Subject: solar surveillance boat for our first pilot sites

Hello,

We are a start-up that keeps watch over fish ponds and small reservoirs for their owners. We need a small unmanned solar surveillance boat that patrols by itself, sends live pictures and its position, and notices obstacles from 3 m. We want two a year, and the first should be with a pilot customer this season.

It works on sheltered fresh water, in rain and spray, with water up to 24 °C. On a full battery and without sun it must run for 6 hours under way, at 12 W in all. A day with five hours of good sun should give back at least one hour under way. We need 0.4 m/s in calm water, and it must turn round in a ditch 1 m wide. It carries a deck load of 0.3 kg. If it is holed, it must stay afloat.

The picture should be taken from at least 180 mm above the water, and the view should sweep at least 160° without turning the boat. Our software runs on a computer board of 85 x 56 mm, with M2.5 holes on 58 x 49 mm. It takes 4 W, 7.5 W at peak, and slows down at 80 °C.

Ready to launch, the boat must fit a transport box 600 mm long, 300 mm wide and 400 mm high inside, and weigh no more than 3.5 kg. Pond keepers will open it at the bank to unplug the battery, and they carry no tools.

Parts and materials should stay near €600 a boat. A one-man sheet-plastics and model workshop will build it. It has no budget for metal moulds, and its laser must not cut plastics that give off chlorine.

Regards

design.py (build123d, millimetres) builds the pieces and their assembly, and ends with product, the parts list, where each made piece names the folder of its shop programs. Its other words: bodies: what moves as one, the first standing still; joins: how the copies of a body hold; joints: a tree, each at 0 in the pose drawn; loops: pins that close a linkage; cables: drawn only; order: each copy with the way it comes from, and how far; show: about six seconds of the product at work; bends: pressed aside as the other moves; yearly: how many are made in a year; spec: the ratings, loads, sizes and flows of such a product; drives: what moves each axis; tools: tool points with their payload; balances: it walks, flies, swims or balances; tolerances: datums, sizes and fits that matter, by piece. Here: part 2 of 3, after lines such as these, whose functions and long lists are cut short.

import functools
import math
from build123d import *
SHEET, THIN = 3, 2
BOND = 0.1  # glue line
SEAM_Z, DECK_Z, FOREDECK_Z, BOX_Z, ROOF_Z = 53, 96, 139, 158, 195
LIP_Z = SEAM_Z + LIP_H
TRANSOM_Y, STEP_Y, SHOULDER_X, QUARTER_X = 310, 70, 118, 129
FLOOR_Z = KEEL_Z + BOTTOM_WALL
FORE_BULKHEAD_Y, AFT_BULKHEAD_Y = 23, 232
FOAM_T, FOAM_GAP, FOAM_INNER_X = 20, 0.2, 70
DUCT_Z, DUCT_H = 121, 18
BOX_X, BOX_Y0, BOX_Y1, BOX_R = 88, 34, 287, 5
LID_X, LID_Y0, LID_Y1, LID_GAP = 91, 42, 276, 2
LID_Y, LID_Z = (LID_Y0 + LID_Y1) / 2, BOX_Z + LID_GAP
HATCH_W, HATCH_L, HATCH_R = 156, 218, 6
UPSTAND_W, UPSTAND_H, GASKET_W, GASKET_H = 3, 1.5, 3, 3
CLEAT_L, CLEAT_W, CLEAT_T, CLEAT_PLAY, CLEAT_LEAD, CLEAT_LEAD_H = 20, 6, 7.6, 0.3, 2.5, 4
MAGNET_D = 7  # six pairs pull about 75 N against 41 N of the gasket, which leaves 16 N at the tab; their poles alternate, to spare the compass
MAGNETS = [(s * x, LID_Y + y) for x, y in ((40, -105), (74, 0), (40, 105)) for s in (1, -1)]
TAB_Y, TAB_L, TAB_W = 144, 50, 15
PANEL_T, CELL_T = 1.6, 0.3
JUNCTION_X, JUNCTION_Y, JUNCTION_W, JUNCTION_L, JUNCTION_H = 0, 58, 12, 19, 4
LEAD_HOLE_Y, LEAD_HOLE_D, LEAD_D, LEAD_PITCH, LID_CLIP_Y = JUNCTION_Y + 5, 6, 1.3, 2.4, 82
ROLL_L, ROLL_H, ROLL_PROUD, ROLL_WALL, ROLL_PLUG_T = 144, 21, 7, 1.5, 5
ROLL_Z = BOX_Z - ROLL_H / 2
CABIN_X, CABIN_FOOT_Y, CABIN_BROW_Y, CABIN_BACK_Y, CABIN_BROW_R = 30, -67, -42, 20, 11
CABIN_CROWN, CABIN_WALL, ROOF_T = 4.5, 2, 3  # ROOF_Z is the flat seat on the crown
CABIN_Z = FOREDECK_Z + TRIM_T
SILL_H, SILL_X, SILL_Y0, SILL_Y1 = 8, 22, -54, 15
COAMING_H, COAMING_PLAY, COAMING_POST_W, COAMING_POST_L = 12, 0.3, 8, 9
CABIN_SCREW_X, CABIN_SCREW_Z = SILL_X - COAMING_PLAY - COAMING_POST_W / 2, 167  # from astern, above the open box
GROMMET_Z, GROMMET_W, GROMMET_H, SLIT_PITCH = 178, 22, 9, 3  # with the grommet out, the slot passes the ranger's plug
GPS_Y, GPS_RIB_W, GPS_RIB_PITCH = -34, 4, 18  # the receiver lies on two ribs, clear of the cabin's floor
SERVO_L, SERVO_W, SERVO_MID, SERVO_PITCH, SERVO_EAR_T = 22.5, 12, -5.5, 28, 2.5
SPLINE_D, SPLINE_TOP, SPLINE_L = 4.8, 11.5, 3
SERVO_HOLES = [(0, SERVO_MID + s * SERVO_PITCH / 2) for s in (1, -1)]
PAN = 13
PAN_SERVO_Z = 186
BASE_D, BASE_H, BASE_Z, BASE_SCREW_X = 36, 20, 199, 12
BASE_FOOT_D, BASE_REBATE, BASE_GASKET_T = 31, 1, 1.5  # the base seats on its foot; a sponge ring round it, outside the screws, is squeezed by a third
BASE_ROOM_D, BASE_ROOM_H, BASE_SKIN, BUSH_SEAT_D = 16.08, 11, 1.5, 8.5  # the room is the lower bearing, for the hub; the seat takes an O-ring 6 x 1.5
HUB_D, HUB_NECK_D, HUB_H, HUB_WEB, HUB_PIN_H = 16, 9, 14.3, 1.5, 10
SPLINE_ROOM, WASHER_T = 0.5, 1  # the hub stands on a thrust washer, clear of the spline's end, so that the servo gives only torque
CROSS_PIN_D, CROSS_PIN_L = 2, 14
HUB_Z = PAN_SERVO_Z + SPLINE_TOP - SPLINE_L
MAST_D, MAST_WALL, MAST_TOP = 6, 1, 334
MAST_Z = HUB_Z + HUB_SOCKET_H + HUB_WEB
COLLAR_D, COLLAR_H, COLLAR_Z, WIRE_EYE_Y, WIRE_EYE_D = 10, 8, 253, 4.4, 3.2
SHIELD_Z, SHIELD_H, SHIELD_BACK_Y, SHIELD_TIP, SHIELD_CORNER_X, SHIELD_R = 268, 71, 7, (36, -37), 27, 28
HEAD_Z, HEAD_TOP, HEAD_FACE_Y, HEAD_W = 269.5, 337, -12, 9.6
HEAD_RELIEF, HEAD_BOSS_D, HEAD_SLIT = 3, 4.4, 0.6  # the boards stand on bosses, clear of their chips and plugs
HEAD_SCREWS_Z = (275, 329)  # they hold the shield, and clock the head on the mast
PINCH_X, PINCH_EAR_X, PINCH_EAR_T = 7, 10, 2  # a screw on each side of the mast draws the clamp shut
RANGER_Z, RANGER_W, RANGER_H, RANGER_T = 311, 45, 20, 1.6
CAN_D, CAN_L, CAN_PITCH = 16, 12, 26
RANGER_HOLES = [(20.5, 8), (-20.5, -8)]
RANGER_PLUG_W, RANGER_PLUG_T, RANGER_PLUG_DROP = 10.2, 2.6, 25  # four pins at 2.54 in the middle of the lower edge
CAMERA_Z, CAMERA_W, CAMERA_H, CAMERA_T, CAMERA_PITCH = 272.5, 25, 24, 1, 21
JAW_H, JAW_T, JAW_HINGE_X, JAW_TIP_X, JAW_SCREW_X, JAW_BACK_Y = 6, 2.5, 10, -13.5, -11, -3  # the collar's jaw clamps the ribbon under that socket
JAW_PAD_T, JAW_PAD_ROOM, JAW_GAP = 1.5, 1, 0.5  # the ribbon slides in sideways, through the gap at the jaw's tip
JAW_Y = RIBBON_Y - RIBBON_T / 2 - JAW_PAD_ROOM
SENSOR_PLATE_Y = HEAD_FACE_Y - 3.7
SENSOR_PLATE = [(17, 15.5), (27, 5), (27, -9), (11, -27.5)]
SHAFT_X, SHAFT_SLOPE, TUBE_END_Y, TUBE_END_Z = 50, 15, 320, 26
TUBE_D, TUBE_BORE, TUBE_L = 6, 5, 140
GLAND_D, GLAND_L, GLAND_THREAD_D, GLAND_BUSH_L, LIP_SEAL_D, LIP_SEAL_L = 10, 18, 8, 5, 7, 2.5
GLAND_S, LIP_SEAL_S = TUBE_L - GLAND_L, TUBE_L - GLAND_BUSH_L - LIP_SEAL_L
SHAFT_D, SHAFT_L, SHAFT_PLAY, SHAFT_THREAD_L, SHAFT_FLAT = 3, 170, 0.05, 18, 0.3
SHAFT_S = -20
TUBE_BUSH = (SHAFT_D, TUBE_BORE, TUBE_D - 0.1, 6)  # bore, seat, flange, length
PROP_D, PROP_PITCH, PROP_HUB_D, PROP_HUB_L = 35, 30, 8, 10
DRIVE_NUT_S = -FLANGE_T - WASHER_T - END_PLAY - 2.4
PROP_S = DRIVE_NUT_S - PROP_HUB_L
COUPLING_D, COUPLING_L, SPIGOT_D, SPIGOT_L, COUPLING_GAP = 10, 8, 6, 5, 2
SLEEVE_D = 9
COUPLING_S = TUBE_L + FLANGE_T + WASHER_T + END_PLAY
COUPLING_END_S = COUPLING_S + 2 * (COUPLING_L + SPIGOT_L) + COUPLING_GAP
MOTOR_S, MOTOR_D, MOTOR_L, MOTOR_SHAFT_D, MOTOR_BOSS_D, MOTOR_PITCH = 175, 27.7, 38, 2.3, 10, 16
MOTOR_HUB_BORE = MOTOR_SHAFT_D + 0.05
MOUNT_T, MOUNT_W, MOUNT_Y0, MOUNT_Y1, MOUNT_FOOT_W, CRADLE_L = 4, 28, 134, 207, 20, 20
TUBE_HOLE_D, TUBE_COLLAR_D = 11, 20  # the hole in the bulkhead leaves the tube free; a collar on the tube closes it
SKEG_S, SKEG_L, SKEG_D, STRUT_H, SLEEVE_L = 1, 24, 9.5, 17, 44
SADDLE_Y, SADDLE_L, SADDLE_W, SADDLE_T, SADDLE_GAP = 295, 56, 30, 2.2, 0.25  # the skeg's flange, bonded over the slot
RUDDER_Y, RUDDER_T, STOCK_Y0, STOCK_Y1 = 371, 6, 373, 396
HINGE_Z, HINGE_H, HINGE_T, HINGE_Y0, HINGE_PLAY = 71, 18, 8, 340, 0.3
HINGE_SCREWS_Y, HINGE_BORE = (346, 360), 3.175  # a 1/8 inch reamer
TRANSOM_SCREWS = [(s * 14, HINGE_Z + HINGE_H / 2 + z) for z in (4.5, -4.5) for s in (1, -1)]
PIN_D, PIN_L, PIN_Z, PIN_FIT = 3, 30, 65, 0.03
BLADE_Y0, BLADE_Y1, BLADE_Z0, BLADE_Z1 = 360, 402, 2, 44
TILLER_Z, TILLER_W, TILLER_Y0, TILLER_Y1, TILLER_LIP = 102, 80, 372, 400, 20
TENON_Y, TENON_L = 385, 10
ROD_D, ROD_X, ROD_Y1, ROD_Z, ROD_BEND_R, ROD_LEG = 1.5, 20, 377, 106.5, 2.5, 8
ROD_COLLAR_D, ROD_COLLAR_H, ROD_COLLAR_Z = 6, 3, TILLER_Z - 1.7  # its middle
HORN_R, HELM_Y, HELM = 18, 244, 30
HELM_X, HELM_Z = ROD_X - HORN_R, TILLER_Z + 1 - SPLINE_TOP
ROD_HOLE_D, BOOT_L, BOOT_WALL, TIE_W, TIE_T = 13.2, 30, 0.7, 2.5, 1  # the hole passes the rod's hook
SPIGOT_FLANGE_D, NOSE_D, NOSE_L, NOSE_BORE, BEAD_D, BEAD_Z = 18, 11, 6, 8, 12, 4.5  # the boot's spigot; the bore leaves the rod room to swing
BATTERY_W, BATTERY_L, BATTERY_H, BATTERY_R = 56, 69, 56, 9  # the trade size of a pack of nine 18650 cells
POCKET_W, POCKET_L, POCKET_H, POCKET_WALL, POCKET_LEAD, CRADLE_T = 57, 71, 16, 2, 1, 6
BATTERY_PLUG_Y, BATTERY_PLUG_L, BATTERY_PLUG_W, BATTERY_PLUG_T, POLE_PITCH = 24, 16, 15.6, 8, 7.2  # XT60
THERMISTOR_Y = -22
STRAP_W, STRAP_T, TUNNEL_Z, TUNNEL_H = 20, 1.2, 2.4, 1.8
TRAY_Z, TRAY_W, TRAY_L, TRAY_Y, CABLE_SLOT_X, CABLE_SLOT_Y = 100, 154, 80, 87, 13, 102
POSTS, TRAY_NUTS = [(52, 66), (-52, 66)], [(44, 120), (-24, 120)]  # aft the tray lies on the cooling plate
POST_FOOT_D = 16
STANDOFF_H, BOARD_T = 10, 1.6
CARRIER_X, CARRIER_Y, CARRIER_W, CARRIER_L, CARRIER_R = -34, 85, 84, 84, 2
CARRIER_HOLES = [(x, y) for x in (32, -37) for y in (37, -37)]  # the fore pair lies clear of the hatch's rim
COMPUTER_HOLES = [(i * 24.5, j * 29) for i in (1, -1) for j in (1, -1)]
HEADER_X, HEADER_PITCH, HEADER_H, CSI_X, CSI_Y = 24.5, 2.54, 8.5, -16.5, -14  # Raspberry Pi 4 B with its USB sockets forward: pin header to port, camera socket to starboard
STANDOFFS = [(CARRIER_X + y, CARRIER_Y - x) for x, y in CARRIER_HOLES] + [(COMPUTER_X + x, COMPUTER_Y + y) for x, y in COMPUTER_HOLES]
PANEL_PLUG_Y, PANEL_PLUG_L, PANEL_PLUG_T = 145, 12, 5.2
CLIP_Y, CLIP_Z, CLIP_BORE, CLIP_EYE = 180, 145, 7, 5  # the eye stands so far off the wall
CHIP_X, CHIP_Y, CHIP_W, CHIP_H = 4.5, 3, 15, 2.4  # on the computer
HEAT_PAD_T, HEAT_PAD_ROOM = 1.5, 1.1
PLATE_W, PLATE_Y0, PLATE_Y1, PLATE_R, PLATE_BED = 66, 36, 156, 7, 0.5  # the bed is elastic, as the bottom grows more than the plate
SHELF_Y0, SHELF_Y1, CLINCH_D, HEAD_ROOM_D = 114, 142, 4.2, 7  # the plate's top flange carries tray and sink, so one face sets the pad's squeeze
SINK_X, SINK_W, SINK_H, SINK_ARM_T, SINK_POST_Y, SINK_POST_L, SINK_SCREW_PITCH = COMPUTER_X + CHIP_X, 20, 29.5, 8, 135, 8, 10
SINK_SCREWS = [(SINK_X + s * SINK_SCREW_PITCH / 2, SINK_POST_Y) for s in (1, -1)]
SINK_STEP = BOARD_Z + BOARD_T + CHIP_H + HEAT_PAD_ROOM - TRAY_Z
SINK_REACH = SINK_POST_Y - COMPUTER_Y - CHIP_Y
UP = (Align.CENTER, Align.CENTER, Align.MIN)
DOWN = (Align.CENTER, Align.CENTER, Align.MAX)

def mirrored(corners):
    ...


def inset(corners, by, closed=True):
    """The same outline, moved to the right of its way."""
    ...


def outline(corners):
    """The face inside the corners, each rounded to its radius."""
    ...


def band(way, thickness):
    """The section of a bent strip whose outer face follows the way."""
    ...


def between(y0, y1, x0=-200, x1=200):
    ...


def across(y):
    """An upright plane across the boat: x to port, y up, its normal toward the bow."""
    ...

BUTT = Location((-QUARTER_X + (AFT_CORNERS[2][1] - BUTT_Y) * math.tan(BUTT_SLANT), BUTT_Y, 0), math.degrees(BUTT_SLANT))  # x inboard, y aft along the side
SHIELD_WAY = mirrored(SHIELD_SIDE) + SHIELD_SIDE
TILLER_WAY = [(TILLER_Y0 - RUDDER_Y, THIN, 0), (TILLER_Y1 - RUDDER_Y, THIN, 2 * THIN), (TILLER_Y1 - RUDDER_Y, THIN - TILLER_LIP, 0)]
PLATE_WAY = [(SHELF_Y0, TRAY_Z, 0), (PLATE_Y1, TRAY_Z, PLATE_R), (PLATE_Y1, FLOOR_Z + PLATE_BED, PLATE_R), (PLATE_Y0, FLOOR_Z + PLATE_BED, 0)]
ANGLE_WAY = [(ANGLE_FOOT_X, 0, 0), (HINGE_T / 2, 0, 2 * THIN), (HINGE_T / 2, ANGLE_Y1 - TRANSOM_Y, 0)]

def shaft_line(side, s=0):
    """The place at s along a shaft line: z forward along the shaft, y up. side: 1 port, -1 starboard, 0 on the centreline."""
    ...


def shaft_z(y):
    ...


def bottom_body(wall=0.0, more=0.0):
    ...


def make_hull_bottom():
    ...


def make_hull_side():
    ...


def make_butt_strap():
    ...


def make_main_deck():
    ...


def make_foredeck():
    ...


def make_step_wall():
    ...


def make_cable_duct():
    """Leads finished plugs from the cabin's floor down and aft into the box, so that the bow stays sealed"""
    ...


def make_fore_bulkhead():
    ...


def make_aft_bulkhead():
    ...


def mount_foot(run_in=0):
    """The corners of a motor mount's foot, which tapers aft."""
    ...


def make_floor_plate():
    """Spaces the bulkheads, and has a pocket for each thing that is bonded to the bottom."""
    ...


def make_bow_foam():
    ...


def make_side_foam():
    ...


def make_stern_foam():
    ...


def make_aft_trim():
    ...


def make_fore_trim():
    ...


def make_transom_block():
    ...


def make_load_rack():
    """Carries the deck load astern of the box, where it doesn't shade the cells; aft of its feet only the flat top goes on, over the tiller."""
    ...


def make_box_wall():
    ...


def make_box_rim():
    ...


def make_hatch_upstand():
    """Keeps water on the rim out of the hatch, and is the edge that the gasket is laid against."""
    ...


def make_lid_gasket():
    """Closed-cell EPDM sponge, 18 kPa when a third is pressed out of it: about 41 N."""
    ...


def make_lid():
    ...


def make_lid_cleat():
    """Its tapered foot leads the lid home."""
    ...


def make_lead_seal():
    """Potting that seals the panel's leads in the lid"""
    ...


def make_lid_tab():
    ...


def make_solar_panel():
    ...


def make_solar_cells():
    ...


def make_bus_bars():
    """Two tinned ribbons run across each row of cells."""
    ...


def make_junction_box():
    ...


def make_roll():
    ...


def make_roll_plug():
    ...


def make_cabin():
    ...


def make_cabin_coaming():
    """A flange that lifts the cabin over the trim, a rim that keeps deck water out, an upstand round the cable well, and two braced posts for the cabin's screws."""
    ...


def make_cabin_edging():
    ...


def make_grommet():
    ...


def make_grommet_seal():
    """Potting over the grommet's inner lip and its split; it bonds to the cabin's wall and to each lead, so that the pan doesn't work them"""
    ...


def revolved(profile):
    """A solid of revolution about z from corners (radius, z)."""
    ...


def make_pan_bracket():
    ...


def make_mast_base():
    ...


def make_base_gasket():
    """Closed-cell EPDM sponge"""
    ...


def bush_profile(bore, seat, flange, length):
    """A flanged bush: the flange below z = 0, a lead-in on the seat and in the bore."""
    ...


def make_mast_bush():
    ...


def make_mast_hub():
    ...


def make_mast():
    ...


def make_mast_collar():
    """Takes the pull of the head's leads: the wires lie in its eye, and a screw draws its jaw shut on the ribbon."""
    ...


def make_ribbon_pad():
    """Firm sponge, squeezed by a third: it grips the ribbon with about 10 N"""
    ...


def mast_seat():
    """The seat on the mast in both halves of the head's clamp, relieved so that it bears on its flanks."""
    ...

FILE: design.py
def make_head_bracket():
    face, front, back, height = across(HEAD_FACE_Y) * Pos(0, -HEAD_Z), HEAD_FACE_Y + HEAD_RELIEF, -HEAD_SLIT / 2, MAST_TOP - HEAD_Z - 0.2
    bar = [(RANGER_W / 2 - 4, back, 0), (RANGER_W / 2 + 1, back - 5, 0), (RANGER_W / 2 + 1, front, 0)]
    bosses = [*[(x, RANGER_Z + z) for x, z in RANGER_HOLES], *[(s * CAMERA_PITCH / 2, CAMERA_Z) for s in (1, -1)]]
    with BuildPart() as bracket:
        extrude(between(front, back, -HEAD_W / 2, HEAD_W / 2), height)
        extrude(Pos(0, 0, RANGER_Z - HEAD_Z) * outline(bar + mirrored(bar)), RANGER_H / 2 + 1, both=True)
        extrude(between(front, back, -CAMERA_W / 2 - 1, CAMERA_W / 2 + 1), 2 * (CAMERA_Z - HEAD_Z))
        extrude(Pos(0, 0, height) * between(HEAD_FACE_Y, front, -HEAD_W / 2, HEAD_W / 2), -10)
        with BuildSketch(face):
            with Locations(*bosses):
                Circle(HEAD_BOSS_D / 2)
        extrude(amount=-HEAD_RELIEF)
        extrude(mast_seat(), height, mode=Mode.SUBTRACT)
        with Locations(face):
            with Locations(*bosses):
                Hole(0.75, 7)
            with Locations(*[(0, z) for z in HEAD_SCREWS_Z]):
                Hole(0.9)
            with Locations((PINCH_X, RANGER_Z), (-PINCH_X, RANGER_Z)):
                Hole(0.8)
    return bracket.part


def make_head_cap():
    """The back half of the clamp; its roof stands on the mast's end and keeps the rain out of it."""
    back, height = SHIELD_BACK_Y - THIN, MAST_TOP - HEAD_Z
    ear = [(0, PINCH_EAR_X + 3, 0), (PINCH_EAR_X, 3, 2), (PINCH_EAR_X, -3, 2), (0, -PINCH_EAR_X - 3, 0)]
    with BuildPart() as cap:
        extrude(between(HEAD_SLIT / 2, back, -HEAD_W / 2, HEAD_W / 2), height)
        extrude(across(HEAD_SLIT / 2) * Pos(0, RANGER_Z - HEAD_Z) * outline(ear + mirrored(ear[1:-1])), -PINCH_EAR_T)
        extrude(mast_seat(), height, mode=Mode.SUBTRACT)
        extrude(Pos(0, 0, height) * between(HEAD_FACE_Y, back, -HEAD_W / 2, HEAD_W / 2), HEAD_TOP - MAST_TOP)
        with Locations(*[across(0) * Pos(0, z - HEAD_Z) for z in HEAD_SCREWS_Z]):
            Hole(1.2)
        with Locations(*[across(0) * Pos(s * PINCH_X, RANGER_Z - HEAD_Z) for s in (1, -1)]):
            Hole(1.2)
    return cap.part


def make_shield():
    with BuildPart() as shield:
        extrude(band(SHIELD_WAY, THIN), SHIELD_H)
        with Locations(*[Plane.XZ * Pos(0, z - SHIELD_Z) for z in HEAD_SCREWS_Z]):
            Hole(1.2)
    return shield.part


def make_sensor_plate():
    side = [(x, z, 2) for x, z in SENSOR_PLATE]
    with BuildPart() as plate:
        with BuildSketch():
            add(outline(side + mirrored(side)))
            with GridLocations(CAN_PITCH, 1, 2, 1):
                Circle(CAN_D / 2 + 0.2, mode=Mode.SUBTRACT)
            with Locations((0, 8.5)):
                SlotOverall(11, 4.5, mode=Mode.SUBTRACT)
            with Locations((4.5, -18.5), (-4.5, -18.5)):
                SlotOverall(13, 3, rotation=90, mode=Mode.SUBTRACT)
        extrude(amount=THIN)
    return plate.part


def make_ranger_board():
    with BuildPart() as board:
        Box(RANGER_W, RANGER_H, RANGER_T, align=UP)
        with Locations(*RANGER_HOLES):
            Hole(1)
        with GridLocations(14, 1, 3, 1):
            Box(6, 10, 1.75, align=DOWN)  # chips
        with Locations((0, 3 - RANGER_H / 2)):
            Box(RANGER_PLUG_W, RANGER_PLUG_DROP + 3 - RANGER_H / 2, RANGER_PLUG_T, align=(Align.CENTER, Align.MAX, Align.MAX))  # angled header, with its plug
    return board.part


def make_ranger_cans():
    with BuildPart() as cans:
        with GridLocations(CAN_PITCH, 1, 2, 1):
            Cylinder(CAN_D / 2, CAN_L, align=UP)
            with Locations((0, 0, CAN_L)):
                Hole(CAN_D / 2 - 1.5, 2)
        with BuildSketch():
            with Locations((0, 8.2)):
                SlotOverall(9.6, 3.4)  # crystal
        extrude(amount=3.5)
    return cans.part


def make_ranger_mesh():
    with BuildPart() as mesh:
        Cylinder(CAN_D / 2 - 1.5, 1, align=UP)
    return mesh.part


def make_camera_board():
    with BuildPart() as board:
        with Locations((0, CAMERA_H / 2 - 9.5)):
            Box(CAMERA_W, CAMERA_H, CAMERA_T, align=UP)
        with Locations(*[(s * CAMERA_PITCH / 2, z) for s in (1, -1) for z in (0, 12.5)]):
            Hole(1)
        with Locations((0, -6.6)):
            Box(21, 5.6, 2.7, align=DOWN)  # ribbon socket
    return board.part


def make_camera_lens():
    with BuildPart() as lens:
        Box(8.5, 8.5, 3, align=UP)
        Cylinder(3.6, 5.2, align=UP)
        with Locations((0, 0, 5.2)):
            Hole(1.3, 0.6)
        with Locations((0, 7.5)):
            Box(7.5, 6.5, 1.4, align=UP)
    return lens.part


# Drives


def make_stern_tube():
    """Packed with grease through the nipple; the gland at its inner end holds the lip seal against a shoulder."""
    tube_r, bore, gland, thread, seat = TUBE_D / 2, TUBE_BORE / 2, GLAND_D / 2, GLAND_THREAD_D / 2, LIP_SEAL_D / 2
    with BuildPart() as tube:
        add(revolved([(bore, 0), (tube_r - 0.2, 0), (tube_r, 0.2), (tube_r, GLAND_S), (gland, GLAND_S), (gland, TUBE_L), (thread, TUBE_L), (thread, LIP_SEAL_S + LIP_SEAL_L),
                      (seat, LIP_SEAL_S + LIP_SEAL_L), (seat, LIP_SEAL_S), (bore, LIP_SEAL_S)]))
        with Locations(Plane.ZX * Pos(GLAND_S + 5, 0, gland - 1)):
            add(revolved([(0, 0), (2.5, 0), (2.5, 3), (1.4, 3.5), (1.4, 5), (2, 5.8), (2, 6.8), (1, 8), (0, 8)]))  # grease nipple
            Cylinder(0.75, 6, mode=Mode.SUBTRACT)
    return tube.part


def make_gland_bush():
    """The inner bearing; it screws out, so that the seal can be changed in the boat."""
    with BuildPart() as bush:
        add(revolved(bush_profile(SHAFT_D, GLAND_THREAD_D, GLAND_D, GLAND_BUSH_L)))
    return bush.part


def make_shaft_seal():
    lip, outer = (SHAFT_D - SHAFT_PLAY) / 2, LIP_SEAL_D / 2
    with BuildPart() as seal:
        add(revolved([(outer - 0.7, 0), (outer, 0), (outer, LIP_SEAL_L), (lip + 0.5, LIP_SEAL_L), (lip, 0.8), (lip, 0.4), (lip + 0.5, 0.4), (lip + 0.9, LIP_SEAL_L - 0.8), (outer - 0.7, LIP_SEAL_L - 0.8)]))
    return seal.part


def make_tube_collar():
    with BuildPart() as collar:
        with BuildSketch():
            Circle(TUBE_COLLAR_D / 2)
            SlotOverall(TUBE_D + 1.2, TUBE_D + 2 * BOND, rotation=90, mode=Mode.SUBTRACT)
        extrude(amount=THIN)
    return collar.part


def make_tube_bush():
    with BuildPart() as bush:
        add(revolved(bush_profile(*TUBE_BUSH)))
    return bush.part


def make_propeller_shaft():
    r, thread = (SHAFT_D - SHAFT_PLAY) / 2, SHAFT_D / 2
    with BuildPart() as shaft:
        add(revolved([(0, 0), (thread - 0.4, 0), (thread, 0.4), (thread, SHAFT_THREAD_L), (r, SHAFT_THREAD_L), (r, SHAFT_L - 0.3), (r - 0.3, SHAFT_L), (0, SHAFT_L)]))
        with Locations((0, r - SHAFT_FLAT, SHAFT_L)):
            Box(SHAFT_D, 1, COUPLING_L - 1, align=(Align.CENTER, Align.MIN, Align.MAX), mode=Mode.SUBTRACT)
    return shaft.part


def coupling_profile(bore):
    r, top = bore / 2, COUPLING_L + SPIGOT_L
    return [(r + 0.3, 0), (COUPLING_D / 2 - 0.3, 0), (COUPLING_D / 2, 0.3), (COUPLING_D / 2, COUPLING_L), (SPIGOT_D / 2, COUPLING_L), (SPIGOT_D / 2, top - 0.5), (SPIGOT_D / 2 - 0.5, top), (r, top), (r, 0.3)]


def coupling_hub(bore):
    with BuildPart() as hub:
        add(revolved(coupling_profile(bore)))
        with Locations(Plane.ZX * Pos(COUPLING_L / 2, 0)):
            Cylinder(1.5, COUPLING_D, align=UP, mode=Mode.SUBTRACT)  # M3 set screw
    return hub.part


def make_shaft_hub():
    return coupling_hub(SHAFT_D)


def make_motor_hub():
    return coupling_hub(MOTOR_HUB_BORE)


def make_motor_mount():
    """Holds the motor and the stern tube in line, so that the drive goes into the hull as one."""
    foot = Pos(0, 0, -FLOOR_Z)
    face, cradle = Plane(foot * shaft_line(0, MOTOR_S)), Plane(foot * shaft_line(0, GLAND_S))
    side_view = lambda *places: [(*tuple((foot * shaft_line(0, s) * Pos(0, up, 0)).position)[1:], 0) for s, up in places]
    with BuildPart() as mount:
        with BuildSketch(face):
            Circle(MOUNT_W / 2)
            add(outline([(MOUNT_W / 2, 0, 0), (MOUNT_FOOT_W / 2, -30, 0), (MOUNT_FOOT_W / 2, -60, 0), (-MOUNT_FOOT_W / 2, -60, 0), (-MOUNT_FOOT_W / 2, -30, 0), (-MOUNT_W / 2, 0, 0)]))
        extrude(amount=-MOUNT_T)
        extrude(Plane.YZ * outline(side_view((GLAND_S, 3), (GLAND_S - CRADLE_L, 3), (GLAND_S - CRADLE_L, -6), (GLAND_S - 8, -22), (GLAND_S - 8, -45), (GLAND_S, -45))), TUBE_D - 0.5, both=True)
        extrude(Plane.YZ * outline(side_view((MOTOR_S - 1, -12), (GLAND_S - 1, -12), (GLAND_S - 1, -45), (MOTOR_S - 1, -58))), MOUNT_T / 2, both=True)
        extrude(outline(mount_foot()), SHEET)
        split(bisect_by=Plane.XY, keep=Keep.TOP)
        with Locations(face):
            Hole(MOTOR_BOSS_D / 2 + 0.15, MOUNT_T)
            with GridLocations(MOTOR_PITCH, 1, 2, 1):
                Hole(1.45, MOUNT_T)
        with BuildSketch(cradle):
            Circle(TUBE_D / 2 + BOND)
            add(outline([(-TUBE_D / 2 - BOND, 0, 0), (-TUBE_D / 2 - 1, 4, 0), (TUBE_D / 2 + 1, 4, 0), (TUBE_D / 2 + BOND, 0, 0)]))
        extrude(amount=-CRADLE_L, mode=Mode.SUBTRACT)
    return mount.part


@functools.cache
def make_port_skeg():
    """Built along the stern tube, on which it slides forward until its saddle lies on the bottom."""
    place = shaft_line(1, SKEG_S).inverse()
    with BuildPart() as fin:
        with BuildSketch(Plane(place * Pos(SHAFT_X, SADDLE_Y))):
            SlotOverall(SADDLE_L, SADDLE_W, rotation=90)
        extrude(amount=SEAM_Z)
        add(place * Pos(0, 0, -SADDLE_GAP - SADDLE_T) * bottom_body(), mode=Mode.INTERSECT)
        extrude(Plane.YZ * between(0, SKEG_L, 0, STRUT_H + 2), SKEG_D / 2 - 1.5, both=True)
        extrude(Plane.YZ * outline([(0, 0, 0), (-30, 0, 0), (-30, 7, 0), (-SKEG_D / 2 + 1, SKEG_L, 0), (0, SKEG_L, 0)]), 1.5, both=True)
        split(bisect_by=Plane(place), keep=Keep.TOP)
        add(place * Pos(0, 0, -SADDLE_GAP) * bottom_body(), mode=Mode.SUBTRACT)
        Cylinder(SKEG_D / 2, SLEEVE_L, align=UP)
        Hole(TUBE_D / 2 + BOND)
        with Locations((0, 0, SLEEVE_L)):
            Cone(TUBE_D / 2, TUBE_D / 2 + 0.6, 0.6, align=DOWN, mode=Mode.SUBTRACT)
    return fin.part


def make_starboard_skeg():
    with BuildPart() as fin:
        add(mirror(make_port_skeg(), Plane.YZ, mode=Mode.PRIVATE))
    return fin.part


@functools.cache
def make_port_propeller():
    """Left-handed: the blades turn outward at the top."""
    chords = ((3, 7), (7, 11.5), (11, 14), (15, 11), (PROP_D / 2 - 0.2, 4))
    with BuildPart(mode=Mode.PRIVATE) as blade:
        for r, chord in chords:
            with BuildSketch(Plane.YZ.offset(r)):
                Ellipse(chord / 2, 0.9 - r / 35, rotation=-math.degrees(math.atan2(PROP_PITCH, 2 * math.pi * r)))
        loft()
    with BuildPart() as prop:
        Cylinder(PROP_HUB_D / 2, PROP_HUB_L, align=UP)
        with Locations((0, 0, PROP_HUB_L / 2)):
            with PolarLocations(0, 3, 90):
                add(blade.part)
        Hole(SHAFT_D / 2)
    return prop.part


def make_starboard_propeller():
    with BuildPart() as prop:
        add(mirror(make_port_propeller(), Plane.YZ, mode=Mode.PRIVATE))
    return prop.part


def make_motor_case():
    with BuildPart() as case:
        Cylinder(MOTOR_D / 2, MOTOR_L, align=UP)
        fillet(case.edges().filter_by(GeomType.CIRCLE), 1)
        with Locations((0, 0, -2.5)):
            Cylinder(MOTOR_BOSS_D / 2, MOTOR_L + 5, align=UP)
        with Locations((10, 0, MOTOR_L), (-10, 0, MOTOR_L)):
            Box(0.5, 2.8, 5, align=UP)  # terminals
        with Locations((0, 0, 5.5)):
            Cylinder(9.3, 26, align=UP, mode=Mode.SUBTRACT)
        Hole(MOTOR_SHAFT_D / 2 + 0.02)
        with GridLocations(MOTOR_PITCH, 1, 2, 1):
            Cylinder(1.25, 5, align=UP, mode=Mode.SUBTRACT)
    return case.part


def make_motor_rotor():
    with BuildPart() as rotor:
        with Locations((0, 0, -15)):
            Cylinder(MOTOR_SHAFT_D / 2, MOTOR_L + 17, align=UP)
            with Locations((0, MOTOR_SHAFT_D / 2 - SHAFT_FLAT)):
                Box(3, 1, 10, align=(Align.CENTER, Align.MIN, Align.MIN), mode=Mode.SUBTRACT)
        with Locations((0, 0, 5.6)):
            Cylinder(9, 25.8, align=UP)
    return rotor.part


# Rudder


def make_rudder_angle():
    with BuildPart() as angle:
        extrude(band(ANGLE_WAY, THIN), HINGE_H / 2, both=True)
        with Locations(*[Plane.XZ * Pos(x, z - HINGE_Z - HINGE_H / 2) for x, z in TRANSOM_SCREWS if x > 0]):
            Cylinder(1.7, 3 * THIN, mode=Mode.SUBTRACT)
        with Locations(*[Plane.YZ * Pos(y - TRANSOM_Y, 0) for y in HINGE_SCREWS_Y]):
            Hole(1.7)
    return angle.part


def make_hinge_block():
    with BuildPart() as block:
        with BuildSketch():
            Circle(HINGE_T / 2)
            add(between(HINGE_Y0 - RUDDER_Y, 0, -HINGE_T / 2, HINGE_T / 2))
        extrude(amount=HINGE_H)
        Hole(HINGE_BORE / 2)
        with Locations(*[Plane.YZ * Pos(y - RUDDER_Y, HINGE_H / 2) for y in HINGE_SCREWS_Y]):
            Hole(1.7)
    return block.part


def rudder_outline():
    """Drawn aft from the pin and up from the floor."""
    front, back, lug, gap = STOCK_Y0 - RUDDER_Y, STOCK_Y1 - RUDDER_Y, -4.5, HINGE_T / 2 + 1
    low, high, tenon = HINGE_Z - HINGE_PLAY, HINGE_Z + HINGE_H + HINGE_PLAY, TENON_Y - RUDDER_Y
    return outline([(BLADE_Y0 - RUDDER_Y, BLADE_Z0, 10), (BLADE_Y0 - RUDDER_Y, BLADE_Z1, 6), (front, BLADE_Z1 + 8, 6), (front, PIN_Z - 7, 2), (lug, PIN_Z - 2, 2), (lug, low, 1), (gap, low, 0), (gap, high, 0),
                    (lug, high, 1), (lug, PIN_Z + PIN_L, 1), (gap - 1, PIN_Z + PIN_L, 0), (gap - 1, TILLER_Z, 0), (tenon - TENON_L / 2, TILLER_Z, 0), (tenon - TENON_L / 2, TILLER_Z + THIN, 0),
                    (tenon + TENON_L / 2, TILLER_Z + THIN, 0), (tenon + TENON_L / 2, TILLER_Z, 0), (back, TILLER_Z, 1), (back, BLADE_Z1 + 8, 10), (BLADE_Y1 - RUDDER_Y, BLADE_Z1 - 6, 10), (BLADE_Y1 - RUDDER_Y, BLADE_Z0, 6)])


def make_rudder():
    with BuildPart() as rudder:
        extrude(Plane.YZ * rudder_outline(), RUDDER_T / 2, both=True)
        with Locations((0, 0, PIN_Z + PIN_L)):
            Hole((PIN_D - PIN_FIT) / 2, PIN_L + 3)
    return rudder.part


def make_tiller():
    with BuildPart() as tiller:
        extrude(Plane.YZ * band(TILLER_WAY, THIN), TILLER_W / 2, both=True)
        with BuildSketch():
            with Locations((0, TENON_Y - RUDDER_Y)):
                Rectangle(RUDDER_T + 2 * BOND, TENON_L + 2 * BOND)
            with Locations((ROD_X, ROD_Y1 - RUDDER_Y)):
                Circle(ROD_D / 2 + 0.1)
        extrude(amount=THIN, mode=Mode.SUBTRACT)
    return tiller.part


def make_pushrod():
    length = ROD_Y1 - HELM_Y
    with BuildPart() as rod:
        with BuildLine():
            FilletPolyline((0, 0, -ROD_LEG), (0, 0, 0), (0, length, 0), (0, length, -ROD_LEG), radius=ROD_BEND_R)
        with BuildSketch(Plane.XY.offset(-ROD_LEG)):
            Circle(ROD_D / 2)
        sweep()
    return rod.part


def make_rod_collar():
    with BuildPart() as collar:
        Cylinder(ROD_COLLAR_D / 2, ROD_COLLAR_H)
        Hole(ROD_D / 2 + 0.05)
        with Locations(Plane.YZ):
            Cylinder(1, ROD_COLLAR_D, align=UP, mode=Mode.SUBTRACT)  # M2 set screw
    return collar.part


def make_helm_mount():
    """Built on the servo's own axes; its back is bonded to the aft bulkhead. It is a fork, open astern: the servo slides in with its lead passing under the arm."""
    back = HELM_Y - AFT_BULKHEAD_Y - THIN - BOND
    with BuildPart() as mount:
        with BuildSketch():
            add(between(SERVO_MID - 19, SERVO_MID + 19, -SERVO_W / 2, back))
            with Locations((-SERVO_W / 2, SERVO_MID)):
                Rectangle(2 * SERVO_W + 0.5, SERVO_L + 0.5, mode=Mode.SUBTRACT)
        extrude(amount=-8)
        chamfer(mount.edges().filter_by(Axis.Z).group_by(Axis.X)[0], 0.8)
        extrude(between(SERVO_MID - 19, SERVO_MID + 19, back - 3, back), -22)
        with Locations(*SERVO_HOLES):
            Hole(0.8)
    return mount.part


def make_servo_case():
    with BuildPart() as case:
        with Locations((0, SERVO_MID, 4)):
            Box(SERVO_W, SERVO_L, 22.5, align=DOWN)
        with Locations((0, SERVO_MID)):
            Box(SERVO_W, SERVO_PITCH + 4.5, SERVO_EAR_T, align=DOWN)
        Cylinder(5.7, 8, align=UP)
        with Locations((0, -6)):
            Cylinder(2.8, 8, align=UP)
        with Locations(*SERVO_HOLES):
            Hole(1.05)
        Cylinder(SPLINE_D / 2 + 0.03, 8, align=UP, mode=Mode.SUBTRACT)
    return case.part


def make_servo_output():
    with BuildPart() as output:
        Cylinder(SPLINE_D / 2, SPLINE_TOP, align=UP)
        with Locations((0, 0, SPLINE_TOP)):
            Hole(1, 6)
    return output.part


def make_servo_horn():
    with BuildPart() as horn:
        with BuildSketch():
            Circle(4)
            with Locations((HORN_R, 0)):
                Circle(2.6)
            make_hull()
        extrude(amount=THIN)
        Cylinder(4, SPLINE_L - 1, align=DOWN)
        with Locations((0, 0, 1)):
            Cylinder(SPLINE_D / 2, SPLINE_L, align=DOWN, mode=Mode.SUBTRACT)
        Hole(1.1)
        with Locations((HORN_R, 0)):
            Hole(ROD_D / 2 + 0.05)
    return horn.part


def make_boot_spigot():
    """Goes through the box's wall from astern, so that the sea and the boot's pull press its flange home. Its bore drains outward; z = 0 is the wall's inner face."""
    nose, pilot, flange = NOSE_D / 2, ROD_HOLE_D / 2 - BOND, SPIGOT_FLANGE_D / 2
    with BuildPart() as spigot:
        add(revolved([(NOSE_BORE / 2 + 0.5, -2 * THIN), (flange, -2 * THIN), (flange, -THIN), (pilot, -THIN), (pilot, -0.4), (pilot - 0.4, 0), (nose, 0), (nose, BEAD_Z - 0.7), (BEAD_D / 2, BEAD_Z),
                      (nose - 0.3, NOSE_L), (NOSE_BORE / 2, NOSE_L)]))
    return spigot.part


def make_boot():
    """Its cuff is stretched over the spigot's bead."""
    nose, tip = NOSE_D / 2, ROD_D / 2 - 0.1
    inside = [(nose, 0), (nose, BEAD_Z - 0.7), (BEAD_D / 2, BEAD_Z), *[(nose - 0.5 * k + 2 * ridge, NOSE_L + 1 + 3 * k + 1.5 * ridge) for k in range(7) for ridge in (0, 1)]]
    with BuildPart() as boot:
        add(revolved([*[(r + BOOT_WALL, z) for r, z in inside], (tip + 1, BOOT_L - 1.5), (tip + 1, BOOT_L), (tip, BOOT_L), (tip, BOOT_L - 2), *reversed(inside)]))
    return boot.part


def make_boot_tie():
    """Drawn tight, 0.15 into the boot's cuff."""
    inner = NOSE_D / 2 + BOOT_WALL - 0.15
    with BuildPart() as tie:
        Cylinder(inner + TIE_T, TIE_W)
        with Locations((0, inner + 2.3)):
            Box(4.5, 4, TIE_W + 1.5)  # its head
        Hole(inner)
    return tie.part


# Battery and boards


def make_battery():
    """A shrink-wrapped pack; the sockets of its short leads are taped to its top."""
    with BuildPart() as battery:
        Box(BATTERY_W, BATTERY_L, BATTERY_H, align=UP)
        fillet(battery.edges().filter_by(Axis.Y), BATTERY_R)
        with Locations((BATTERY_PLUG_L / 2, BATTERY_PLUG_Y, BATTERY_H)):
            add(make_battery_plug())
        with Locations((0, THERMISTOR_Y, BATTERY_H)):
            Box(12, 7.4, 5.8, align=UP)  # JST XH, two ways
    return battery.part


def make_battery_plug():
    """One half of the XT60 plug in the battery's leads."""
    with BuildPart(mode=Mode.PRIVATE) as plug:
        Box(BATTERY_PLUG_L, BATTERY_PLUG_W, BATTERY_PLUG_T, align=UP)
        chamfer(plug.edges().filter_by(Axis.X).group_by(Axis.Y)[0], 2.5)  # keys the poles
    return plug.part


def make_battery_tray():
    width = POCKET_W + 2 * POCKET_WALL
    with BuildPart() as tray:
        with BuildSketch():
            RectangleRounded(width, POCKET_L + 2 * POCKET_WALL, 3)
        extrude(amount=CRADLE_T + POCKET_H)
        with Locations((0, 0, CRADLE_T)):
            Box(POCKET_W, POCKET_L, POCKET_H, align=UP, mode=Mode.SUBTRACT)
        chamfer(tray.faces().sort_by(Axis.Z)[-1].inner_wires()[0].edges(), POCKET_LEAD)
        with Locations((0, 0, CRADLE_T)):
            Box(width, STRAP_W + 2, POCKET_H, align=UP, mode=Mode.SUBTRACT)
        with Locations((0, 0, TUNNEL_Z)):
            Box(width, STRAP_W + 1, TUNNEL_H, align=UP, mode=Mode.SUBTRACT)  # tunnel for the strap
        with GridLocations(1, 44, 1, 2):
            Box(BATTERY_W - 26, 14, 2 * CRADLE_T, mode=Mode.SUBTRACT)
    return tray.part

def make_battery_strap():
    half, low, top = POCKET_W / 2 + POCKET_WALL + 0.4, TUNNEL_Z + TUNNEL_H - CRADLE_T, BATTERY_H
    inside = [(-half, low, 0), (-BATTERY_W / 2, top, BATTERY_R), (BATTERY_W / 2, top, BATTERY_R), (half, low, 0)]
    with BuildPart() as strap:
        extrude(Plane.XZ * (outline([(x, y, r or STRAP_T) for x, y, r in inset(inside, -STRAP_T)]) - outline(inside)), STRAP_W / 2, both=True)
    return strap.part


def make_tray_post():
    height = TRAY_Z - FLOOR_Z - BOND
    with BuildPart() as post:
        add(revolved([(0, 0), (POST_FOOT_D / 2 - 0.4, 0), (POST_FOOT_D / 2, 0.4), (POST_FOOT_D / 2, 2), (5, 5), (5, height - 0.5), (4.5, height), (0, height)]))
        with Locations((0, 0, height)):
            Hole(2, 8)  # M3 insert
    return post.part


def plate_shelf():
    """The plan of the flat of the cooling plate's top flange: a wing for the sink, holes for clinch nuts, and room for the heads of two standoff screws."""
    with BuildSketch(mode=Mode.PRIVATE) as shelf:
        wing = SINK_X + SINK_W / 2 + 2
        add(outline([(-PLATE_W / 2, SHELF_Y0, 3), (-PLATE_W / 2, PLATE_Y1 - PLATE_R, 0), (PLATE_W / 2, PLATE_Y1 - PLATE_R, 0), (PLATE_W / 2, SHELF_Y1, 2), (wing, SHELF_Y1, 3), (wing, SHELF_Y0, 3)]))
        with Locations(*TRAY_NUTS, *SINK_SCREWS):
            Circle(CLINCH_D / 2, mode=Mode.SUBTRACT)
        with Locations(*[(x, y) for x, y in STANDOFFS if y > SHELF_Y0 and abs(x) < PLATE_W / 2]):
            Circle(HEAD_ROOM_D / 2, mode=Mode.SUBTRACT)
    return shelf.sketch


def make_cooling_plate():
    with BuildPart() as plate:
        extrude(Plane.YZ * band(PLATE_WAY, SHEET), PLATE_W / 2, both=True)
        extrude(Pos(0, 0, TRAY_Z) * between(0, PLATE_Y1 - PLATE_R), -SHEET, mode=Mode.SUBTRACT)
        extrude(Pos(0, 0, TRAY_Z) * plate_shelf(), -SHEET)
    return plate.part


def make_plate_bed():
    with BuildPart() as bed:
        extrude(between(PLATE_Y0, PLATE_Y1 - PLATE_R, -PLATE_W / 2, PLATE_W / 2), PLATE_BED)
    return bed.part


def make_heat_sink():
    """Stands on the cooling plate, on heat paste, and reaches over the computer's display socket down to its processor."""
    fore, aft = -SINK_REACH - CHIP_W / 2, SINK_POST_L / 2
    with BuildPart() as sink:
        extrude(between(fore, aft, -SINK_W / 2, SINK_W / 2), SINK_H)
        extrude(between(fore, -aft), SINK_STEP, mode=Mode.SUBTRACT)
        extrude(between(fore + CHIP_W, -aft), SINK_H - SINK_ARM_T, mode=Mode.SUBTRACT)
        with GridLocations(SINK_SCREW_PITCH, 1, 2, 1):
            Hole(1.7)
    return sink.part


def make_heat_pad():
    with BuildPart() as pad:
        Box(CHIP_W, CHIP_W, HEAT_PAD_T, align=DOWN)
    return pad.part


def make_board_tray():
    with BuildPart() as tray:
        with BuildSketch():
            RectangleRounded(TRAY_W, TRAY_L, 4)
            with Locations(*[(x, y - TRAY_Y) for x, y in POSTS + TRAY_NUTS]):
                Circle(2, mode=Mode.SUBTRACT)
            with Locations(*[(x, y - TRAY_Y) for x, y in STANDOFFS]):
                Circle(1.45, mode=Mode.SUBTRACT)
            with Locations((CABLE_SLOT_X, CABLE_SLOT_Y - TRAY_Y)):
                SlotOverall(22, 10, rotation=90, mode=Mode.SUBTRACT)
        extrude(amount=SHEET)
    return tray.part


def make_carrier_board():
    with BuildPart() as board:
        with BuildSketch():
            RectangleRounded(CARRIER_W, CARRIER_L, CARRIER_R)
            with Locations(*CARRIER_HOLES):
                Circle(1.35, mode=Mode.SUBTRACT)
        extrude(amount=BOARD_T)
    return board.part


def make_computer():
    with BuildPart() as computer:
        with BuildSketch():
            with Locations((0, -10)):
                RectangleRounded(56, 85, 3)
            with Locations(*COMPUTER_HOLES):
                Circle(1.35, mode=Mode.SUBTRACT)
        extrude(amount=BOARD_T)
    return computer.part


def make_computer_parts():
    """Sockets and chips of the computer: (x, y, width, length, height)."""
    parts = [(-19, -45.5, 13, 17.5, 16), (-1, -45.5, 13, 17.5, 16), (17.5, -43.5, 16, 21.5, 13.5), (HEADER_X, 0, 5, 51, HEADER_H), (CHIP_X, CHIP_Y, CHIP_W, CHIP_W, CHIP_H), (CHIP_X, -13, 14, 10, 1.2),
             (CSI_X, CSI_Y, 22, 4, 5.5), (0, 28.5, 22, 4, 5.5), (-25, 21, 7.5, 9, 3.2), (-25, 6.5, 7.5, 7, 3), (-25, -7, 7.5, 7, 3), (13, 20, 13, 11, 1.8)]
    with BuildPart() as fitted:
        for x, y, width, length, height in parts:
            with Locations((x, y)):
                Box(width, length, height, align=UP)
    return fitted.part


def make_receiver():
    with BuildPart() as receiver:
        Box(28, 28, 5, align=UP)
        Box(25, 25, 9, align=UP)  # patch aerial
    return receiver.part


def make_charger():
    with BuildPart() as charger:
        Box(45, 22, 2.6, align=UP)
        Box(12, 12, 9, align=UP)
        with GridLocations(37, 1, 2, 1):
            Box(7.5, 10, 12, align=UP)  # terminals
        with Locations((11, -8)):
            Box(7.4, 5.8, 9, align=UP)  # socket of the battery's thermistor
    return charger.part


def make_panel_plug():
    """One half of the plug in the panel's leads."""
    with BuildPart() as plug:
        Box(PANEL_PLUG_L, 10.2, PANEL_PLUG_T, align=UP)
        chamfer(plug.edges().filter_by(Axis.X).group_by(Axis.Y)[-1], 1.5)  # keys the poles
    return plug.part


def make_radio():
    with BuildPart() as radio:
        Box(28, 14.5, 4, align=UP)
        with Locations((-11, 0)):
            Box(5, 12, 9, align=UP)  # socket
        with Locations(Plane.YZ * Pos(0, 6, 10)):
            Cylinder(2.5, 32, align=UP)  # helical aerial
    return radio.part


def make_cable_clip():
    with BuildPart() as clip:
        Box(12, 12, CLIP_EYE - CLIP_BORE / 2, align=UP)
        with BuildSketch(Plane.YZ * Pos(0, CLIP_EYE)):
            Circle(CLIP_BORE / 2 + 1.2)
            Circle(CLIP_BORE / 2 + 0.1, mode=Mode.SUBTRACT)
            with Locations((0, CLIP_BORE / 2)):
                Rectangle(1, 4, mode=Mode.SUBTRACT)
        extrude(amount=3, both=True)
    return clip.part


def make_fuse_holder():
    with BuildPart() as holder:
        Box(22, 16, 11, align=UP)
        with Locations((0, 10, 1.5)):
            Box(18, 7, 8, align=UP)  # cap over the blade fuse
    return holder.part


def make_main_switch():
    with BuildPart() as switch:
        add(revolved([(0, -THIN), (6, -THIN), (6, 7), (2, 7), (2, 18), (0, 18)]))  # M12 x 1 bush and toggle
        with Locations((0, 0, -THIN)):
            Box(16, 28, 18, align=DOWN)
        with Locations((0, 8, -THIN - 18), (0, -8, -THIN - 18)):
            Box(6.3, 0.8, 8, align=DOWN)
    return switch.part


# Standard parts


def ring(outer, bore, height):
    with BuildPart() as part:
        Cylinder(outer / 2, height, align=UP)
        Hole(bore / 2)
    return part.part


def disc(d, height):
    with BuildPart() as part:
        Cylinder(d / 2, height, align=UP)
    return part.part


def heat_set_insert(d, length):
    with BuildPart() as part:
        Cylinder(d / 2 + 0.5, length, align=DOWN)
        Hole(d / 2)
    return part.part


def clinch_nut():
    with BuildPart() as part:
        Cylinder(3.15, 1.5, align=UP)
        Cylinder(CLINCH_D / 2, 0.9, align=DOWN)
        Hole(1.5)
    return part.part


def pan_screw(d, length, head, high, point=0):
    with BuildPart() as screw:
        Cylinder(head / 2, high, align=UP)
        fillet(screw.edges().sort_by(Axis.Z)[-1], high / 2)
        Cylinder(d / 2, length - point, align=DOWN)
        if point:
            with Locations((0, 0, point - length)):
                Cone(0.1 * d, d / 2, point, align=DOWN)
        with Locations(*[Location((0, 0, high), (0, 0, turn)) for turn in (0, 90)]):
            Box(head / 2, head / 8, high / 2, align=DOWN, mode=Mode.SUBTRACT)
    return screw.part


def cap_screw(d, length, head, key):
    with BuildPart() as screw:
        Cylinder(head / 2, d, align=UP)
        Cylinder(d / 2, length, align=DOWN)
        with BuildSketch(Plane.XY.offset(d)):
            RegularPolygon(key / 2, 6, major_radius=False)
        extrude(amount=-d / 2, mode=Mode.SUBTRACT)
    return screw.part


def set_screw(d, length, key):
    with BuildPart() as screw:
        Cylinder(d / 2, length, align=DOWN)
        chamfer(screw.edges().sort_by(Axis.Z)[0], 0.12 * d)
        with BuildSketch():
            RegularPolygon(key / 2, 6, major_radius=False)
        extrude(amount=-0.4 * d, mode=Mode.SUBTRACT)
    return screw.part


def nut(d, flats, high, collar=0):
    with BuildPart() as part:
        with BuildSketch():
            RegularPolygon(flats / 2, 6, major_radius=False)
        extrude(amount=high)
        if collar:
            Cylinder(flats / 2 - 0.15, high + collar, align=UP)
        Hole(d / 2)
    return part.part


def o_ring(bore, cord):
    with BuildPart() as seal:
        Torus((bore + cord) / 2, cord / 2)
    return seal.part


SIDES = (1, -1)
LOOKING_FORE, LOOKING_AFT, UPSIDE_DOWN = Rot(90, 0, 0), Rot(-90, 0, 0), Rot(180, 0, 0)
HEAD = Rot(0, 0, PAN)
HELM_SERVO = Location((HELM_X, HELM_Y, HELM_Z), (0, 0, -90))
ROD_ENTRY = Pos(ROD_X, BOX_Y1 - THIN, ROD_Z) * LOOKING_FORE
STARBOARD_WALL = Location(Plane.YZ.offset(THIN - BOX_X))
PANEL_Z = LID_Z + SHEET
HINGE_MID = HINGE_Z + HINGE_H / 2
RANGER = HEAD * Pos(0, HEAD_FACE_Y, RANGER_Z) * LOOKING_FORE
CAMERA = HEAD * Pos(0, HEAD_FACE_Y, CAMERA_Z) * LOOKING_FORE
CLEAT_X, CLEAT_Y = HATCH_W / 2 - CLEAT_PLAY, HATCH_L / 2 - CLEAT_PLAY
SET_SCREW_TOP = 4 - SHAFT_FLAT

if __name__ == "__main__":
    bow_foam, side_foam, stern_foam, cleat, plug = make_bow_foam(), make_side_foam(), make_stern_foam(), make_lid_cleat(), make_roll_plug()
    tube, bush, gland_bush, shaft_seal, shaft = make_stern_tube(), make_tube_bush(), make_gland_bush(), make_shaft_seal(), make_propeller_shaft()
    shaft_hub, motor_hub, mount, tube_collar, case, rotor = make_shaft_hub(), make_motor_hub(), make_motor_mount(), make_tube_collar(), make_motor_case(), make_motor_rotor()
    servo, output, angle, post, clip, panel_plug = make_servo_case(), make_servo_output(), make_rudder_angle(), make_tray_post(), make_cable_clip(), make_panel_plug()
    insert, m3_screw, tapping, board_screw = heat_set_insert(3, 6), pan_screw(3, 10, 5.6, 2.4), pan_screw(2, 9, 3.8, 1.65, 1.6), pan_screw(2.5, 6, 5, 2.1)
    locknut, sensor_screw, hub_screw = nut(3, 5.5, 2.4, 1.6), pan_screw(1.8, 6, 3.4, 1.5, 1.4), set_screw(3, 4, 1.5)
    other_side = Pos(0, 0, FOAM_T) * Rot(0, 180, 0)
    assembly = Compound(children=[
        Location() * make_hull_bottom(),  # Hull bottom-1
        Pos(0, 0, SEAM_Z) * make_hull_side(),  # Hull side-1
        BUTT * Pos(SHEET, 0, (LIP_Z + DECK_Z - SHEET) / 2) * Rot(0, 90, 0) * make_butt_strap(),  # Butt strap-1
        Pos(0, 0, FLOOR_Z) * make_floor_plate(),  # Floor plate-1
        Pos(0, 0, DECK_Z - SHEET) * make_main_deck(),  # Main deck-1
        Pos(0, 0, FOREDECK_Z - SHEET) * make_foredeck(),  # Foredeck-1
        Pos(0, 0, DECK_Z) * make_step_wall(),  # Step wall-1
        Pos(0, 0, DUCT_Z) * make_cable_duct(),  # Cable duct-1
        Location() * make_fore_bulkhead(),  # Fore bulkhead-1
        Location() * make_aft_bulkhead(),  # Aft bulkhead-1
        *[Pos(0, 0, LIP_Z + k * FOAM_T) * bow_foam for k in range(2)],  # Bow foam
        *[Pos(0, 0, DECK_Z - SHEET - FOAM_T) * flip * side_foam for flip in (Location(), other_side)],  # Side foam
        *[Pos(0, 0, DECK_Z - SHEET - FOAM_T) * flip * stern_foam for flip in (Location(), other_side)],  # Stern foam
        Pos(0, 0, DECK_Z) * make_aft_trim(),  # Aft trim-1
        Pos(0, 0, FOREDECK_Z) * make_fore_trim(),  # Fore trim-1
        Pos(0, TRANSOM_Y - SHEET, HINGE_MID) * LOOKING_AFT * make_transom_block(),  # Transom block-1
        *[Pos(x, TRANSOM_Y - SHEET, z) * LOOKING_AFT * insert for x, z in TRANSOM_SCREWS],  # Transom insert
        Pos(0, 0, DECK_Z) * make_load_rack(),  # Load rack-1

        Pos(0, 0, DECK_Z) * make_box_wall(),  # Box wall-1
        Pos(0, 0, BOX_Z - SHEET) * make_box_rim(),  # Box rim-1
        *[Pos(x, y, BOX_Z - SHEET) * disc(MAGNET_D, SHEET) for x, y in MAGNETS],  # Rim magnet
        Pos(0, LID_Y, BOX_Z) * make_hatch_upstand(),  # Hatch upstand-1
        Pos(0, LID_Y, BOX_Z) * make_lid_gasket(),  # Lid gasket-1
        Pos(0, LID_Y, LID_Z) * make_lid(),  # Lid-1
        *[Pos(x, y, BOX_Z) * disc(MAGNET_D, LID_GAP + SHEET) for x, y in MAGNETS],  # Lid magnet
        *[Pos(i * CLEAT_X, LID_Y + j * CLEAT_Y, LID_Z - CLEAT_T) * Rot(0, 0, 90 * k) * cleat for k, (i, j) in enumerate(((-1, -1), (1, -1), (1, 1), (-1, 1)))],  # Lid cleat
        Pos(HATCH_W / 2 + UPSTAND_W + GASKET_W + CLEAT_PLAY + TAB_W / 2, TAB_Y, BOX_Z) * make_lid_tab(),  # Lid tab-1
        Pos(0, LID_Y, PANEL_Z) * make_solar_panel(),  # Solar panel-1
        Pos(0, LID_Y, PANEL_Z + PANEL_T) * make_solar_cells(),  # Solar cells-1
        Pos(0, LID_Y, PANEL_Z + PANEL_T + CELL_T) * make_bus_bars(),  # Bus bars-1
        Pos(JUNCTION_X, JUNCTION_Y, PANEL_Z + PANEL_T) * make_junction_box(),  # Junction box-1
        Pos(JUNCTION_X, LEAD_HOLE_Y, LID_Z) * make_lead_seal(),  # Lead seal-1
        Pos(0, BOX_Y0, ROLL_Z) * Rot(0, 90, 180) * make_roll(),  # Roll-1
        *[Pos(s * (ROLL_L - ROLL_PLUG_T + 3) / 2 - ROLL_PLUG_T / 2, BOX_Y0, ROLL_Z) * Rot(0, 90, 180) * plug for s in SIDES],  # Roll plug

        Pos(0, 0, FOREDECK_Z) * make_cabin_coaming(),  # Cabin coaming-1
        Pos(0, 0, CABIN_Z) * make_cabin(),  # Cabin-1
        *[Pos(s * CABIN_SCREW_X, SILL_Y1, CABIN_SCREW_Z) * LOOKING_AFT * insert for s in SIDES],  # Cabin insert
        *[Pos(s * CABIN_SCREW_X, CABIN_BACK_Y, CABIN_SCREW_Z) * LOOKING_AFT * m3_screw for s in SIDES],  # Cabin screw
        Pos(0, 0, CABIN_Z) * make_cabin_edging(),  # Cabin edging-1
        Pos(0, CABIN_BACK_Y, GROMMET_Z) * LOOKING_FORE * make_grommet(),  # Grommet-1
        Pos(0, CABIN_BACK_Y - CABIN_WALL, GROMMET_Z) * LOOKING_FORE * make_grommet_seal(),  # Grommet seal-1
        Pos(0, GPS_Y, FOREDECK_Z + COAMING_H) * make_receiver(),  # Satellite receiver-1

        Pos(0, 0, ROOF_Z) * make_pan_bracket(),  # Pan bracket-1
        *[place * servo for place in (Pos(0, 0, PAN_SERVO_Z), HELM_SERVO)],  # Servo case
        *[place * output for place in (Pos(0, 0, PAN_SERVO_Z), HELM_SERVO)],  # Servo output
        *[Pos(x, y, PAN_SERVO_Z - SERVO_EAR_T) * UPSIDE_DOWN * tapping for x, y in SERVO_HOLES],  # Pan servo screw
        Pos(0, 0, HUB_Z) * HEAD * make_mast_hub(),  # Mast hub-1
        Pos(0, 0, BASE_Z) * ring(HUB_D - 1, HUB_NECK_D + 0.2, WASHER_T),  # Mast washer-1
        Pos(0, 0, MAST_Z) * HEAD * make_mast(),  # Mast-1
        HEAD * Pos(-CROSS_PIN_L / 2, 0, HUB_Z + HUB_PIN_H) * Rot(0, 90, 0) * disc(CROSS_PIN_D, CROSS_PIN_L),  # Mast pin-1
        Pos(0, 0, BASE_Z) * make_mast_base(),  # Mast base-1
        Pos(0, 0, BASE_Z + BASE_REBATE - BASE_GASKET_T) * make_base_gasket(),  # Base gasket-1
        Pos(0, 0, BASE_Z + BASE_ROOM_H) * make_mast_bush(),  # Mast bush-1
        Pos(0, 0, BASE_Z + BASE_H - BASE_SKIN - 1) * o_ring(MAST_D, 1.5),  # Mast seal-1
        *[Pos(s * BASE_SCREW_X, 0, BASE_Z) * UPSIDE_DOWN * insert for s in SIDES],  # Base insert
        *[Pos(s * BASE_SCREW_X, 0, ROOF_Z - ROOF_T) * UPSIDE_DOWN * pan_screw(3, 12, 5.6, 2.4) for s in SIDES],  # Base screw
        HEAD * Pos(0, 0, COLLAR_Z) * make_mast_collar(),  # Mast collar-1
        HEAD * Pos(0, JAW_Y + JAW_PAD_ROOM, COLLAR_Z) * make_ribbon_pad(),  # Ribbon pad-1
        HEAD * Pos(JAW_SCREW_X, JAW_Y - JAW_T, COLLAR_Z + JAW_H / 2) * LOOKING_FORE * tapping,  # Ribbon clamp screw-1
        HEAD * Pos(0, 0, HEAD_Z) * make_head_bracket(),  # Head bracket-1
        HEAD * Pos(0, 0, HEAD_Z) * make_head_cap(),  # Head cap-1
        *[HEAD * Pos(s * PINCH_X, HEAD_SLIT / 2 + PINCH_EAR_T, RANGER_Z) * LOOKING_AFT * tapping for s in SIDES],  # Pinch screw
        HEAD * Pos(0, 0, SHIELD_Z) * make_shield(),  # Shield-1
        *[HEAD * Pos(0, SHIELD_BACK_Y, z) * LOOKING_AFT * pan_screw(2.2, 16, 4.2, 1.8, 1.7) for z in HEAD_SCREWS_Z],  # Head screw
        RANGER * make_ranger_board(),  # Ranger board-1
        RANGER * Pos(0, 0, RANGER_T) * make_ranger_cans(),  # Ranger transducers-1
        *[RANGER * Pos(s * CAN_PITCH / 2, 0, RANGER_T + CAN_L - 2) * make_ranger_mesh() for s in SIDES],  # Ranger mesh
        HEAD * Pos(0, SENSOR_PLATE_Y, RANGER_Z) * LOOKING_FORE * make_sensor_plate(),  # Sensor plate-1
        CAMERA * make_camera_board(),  # Camera board-1
        CAMERA * Pos(0, 0, CAMERA_T) * make_camera_lens(),  # Camera lens-1
        *[RANGER * Pos(x, y, RANGER_T) * sensor_screw for x, y in RANGER_HOLES],  # Sensor screw
        *[CAMERA * Pos(s * CAMERA_PITCH / 2, 0, CAMERA_T) * sensor_screw for s in SIDES],  # Sensor screw

        *[Pos(s * SHAFT_X, 0, FLOOR_Z) * mount for s in SIDES],  # Motor mount
        *[shaft_line(s, MOTOR_S) * case for s in SIDES],  # Motor case
        *[shaft_line(s, MOTOR_S) * rotor for s in SIDES],  # Motor rotor
        *[shaft_line(s, MOTOR_S - MOUNT_T) * Pos(i * MOTOR_PITCH / 2, 0) * UPSIDE_DOWN * cap_screw(2.5, 8, 4.5, 2) for s in SIDES for i in SIDES],  # Motor screw
        *[shaft_line(s, COUPLING_END_S) * Rot(0, 180, 0) * motor_hub for s in SIDES],  # Motor hub
        *[shaft_line(s, COUPLING_S + COUPLING_L) * ring(SLEEVE_D, SPIGOT_D, 2 * SPIGOT_L + COUPLING_GAP) for s in SIDES],  # Coupling sleeve
        *[shaft_line(s, COUPLING_S) * shaft_hub for s in SIDES],  # Shaft hub
        *[shaft_line(s, COUPLING_END_S - COUPLING_L / 2) * Pos(0, MOTOR_SHAFT_D / 2 + SET_SCREW_TOP) * LOOKING_AFT * hub_screw for s in SIDES],  # Coupling set screw
        *[shaft_line(s, COUPLING_S + COUPLING_L / 2) * Pos(0, (SHAFT_D - SHAFT_PLAY) / 2 + SET_SCREW_TOP) * LOOKING_AFT * hub_screw for s in SIDES],  # Coupling set screw
        shaft_line(1, SKEG_S) * make_port_skeg(),  # Port skeg-1
        shaft_line(-1, SKEG_S) * make_starboard_skeg(),  # Starboard skeg-1
        *[shaft_line(s) * tube for s in SIDES],  # Stern tube
        *[Pos(s * SHAFT_X, AFT_BULKHEAD_Y, shaft_z(AFT_BULKHEAD_Y - THIN / 2)) * LOOKING_FORE * tube_collar for s in SIDES],  # Tube collar
        *[shaft_line(s) * bush for s in SIDES],  # Tube bush
        *[shaft_line(s, TUBE_L) * UPSIDE_DOWN * gland_bush for s in SIDES],  # Gland bush
        *[shaft_line(s, LIP_SEAL_S) * shaft_seal for s in SIDES],  # Shaft seal
        *[shaft_line(s, SHAFT_S) * shaft for s in SIDES],  # Propeller shaft
        *[shaft_line(s, at) * ring(7, 3.2, WASHER_T) for s in SIDES for at in (DRIVE_NUT_S + 2.4, COUPLING_S - WASHER_T)],  # Thrust washer
        *[shaft_line(s, DRIVE_NUT_S) * nut(3, 5.5, 2.4) for s in SIDES],  # Drive nut
        shaft_line(1, PROP_S) * make_port_propeller(),  # Port propeller-1
        shaft_line(-1, PROP_S) * make_starboard_propeller(),  # Starboard propeller-1
        *[shaft_line(s, PROP_S) * UPSIDE_DOWN * locknut for s in SIDES],  # Propeller locknut

        *[Pos(0, TRANSOM_Y, HINGE_MID) * Rot(0, turn, 0) * angle for turn in (0, 180)],  # Rudder angle
        *[Pos(x, TRANSOM_Y + THIN, z) * LOOKING_AFT * m3_screw for x, z in TRANSOM_SCREWS],  # Transom screw
        Pos(0, RUDDER_Y, HINGE_Z) * make_hinge_block(),  # Hinge block-1
        *[Pos(HINGE_T / 2 + THIN, y, HINGE_MID) * Rot(0, 90, 0) * cap_screw(3, 18, 5.5, 2.5) for y in HINGE_SCREWS_Y],  # Hinge screw
        *[Pos(-HINGE_T / 2 - THIN, y, HINGE_MID) * Rot(0, -90, 0) * locknut for y in HINGE_SCREWS_Y],  # Hinge locknut
        Pos(0, RUDDER_Y, 0) * make_rudder(),  # Rudder-1
        Pos(0, RUDDER_Y, PIN_Z) * disc(PIN_D, PIN_L),  # Rudder pin-1
        Pos(0, RUDDER_Y, TILLER_Z) * make_tiller(),  # Tiller-1
        HELM_SERVO * Pos(0, 0, -SERVO_EAR_T) * make_helm_mount(),  # Rudder servo mount-1
        *[HELM_SERVO * Pos(x, y) * tapping for x, y in SERVO_HOLES],  # Rudder servo screw
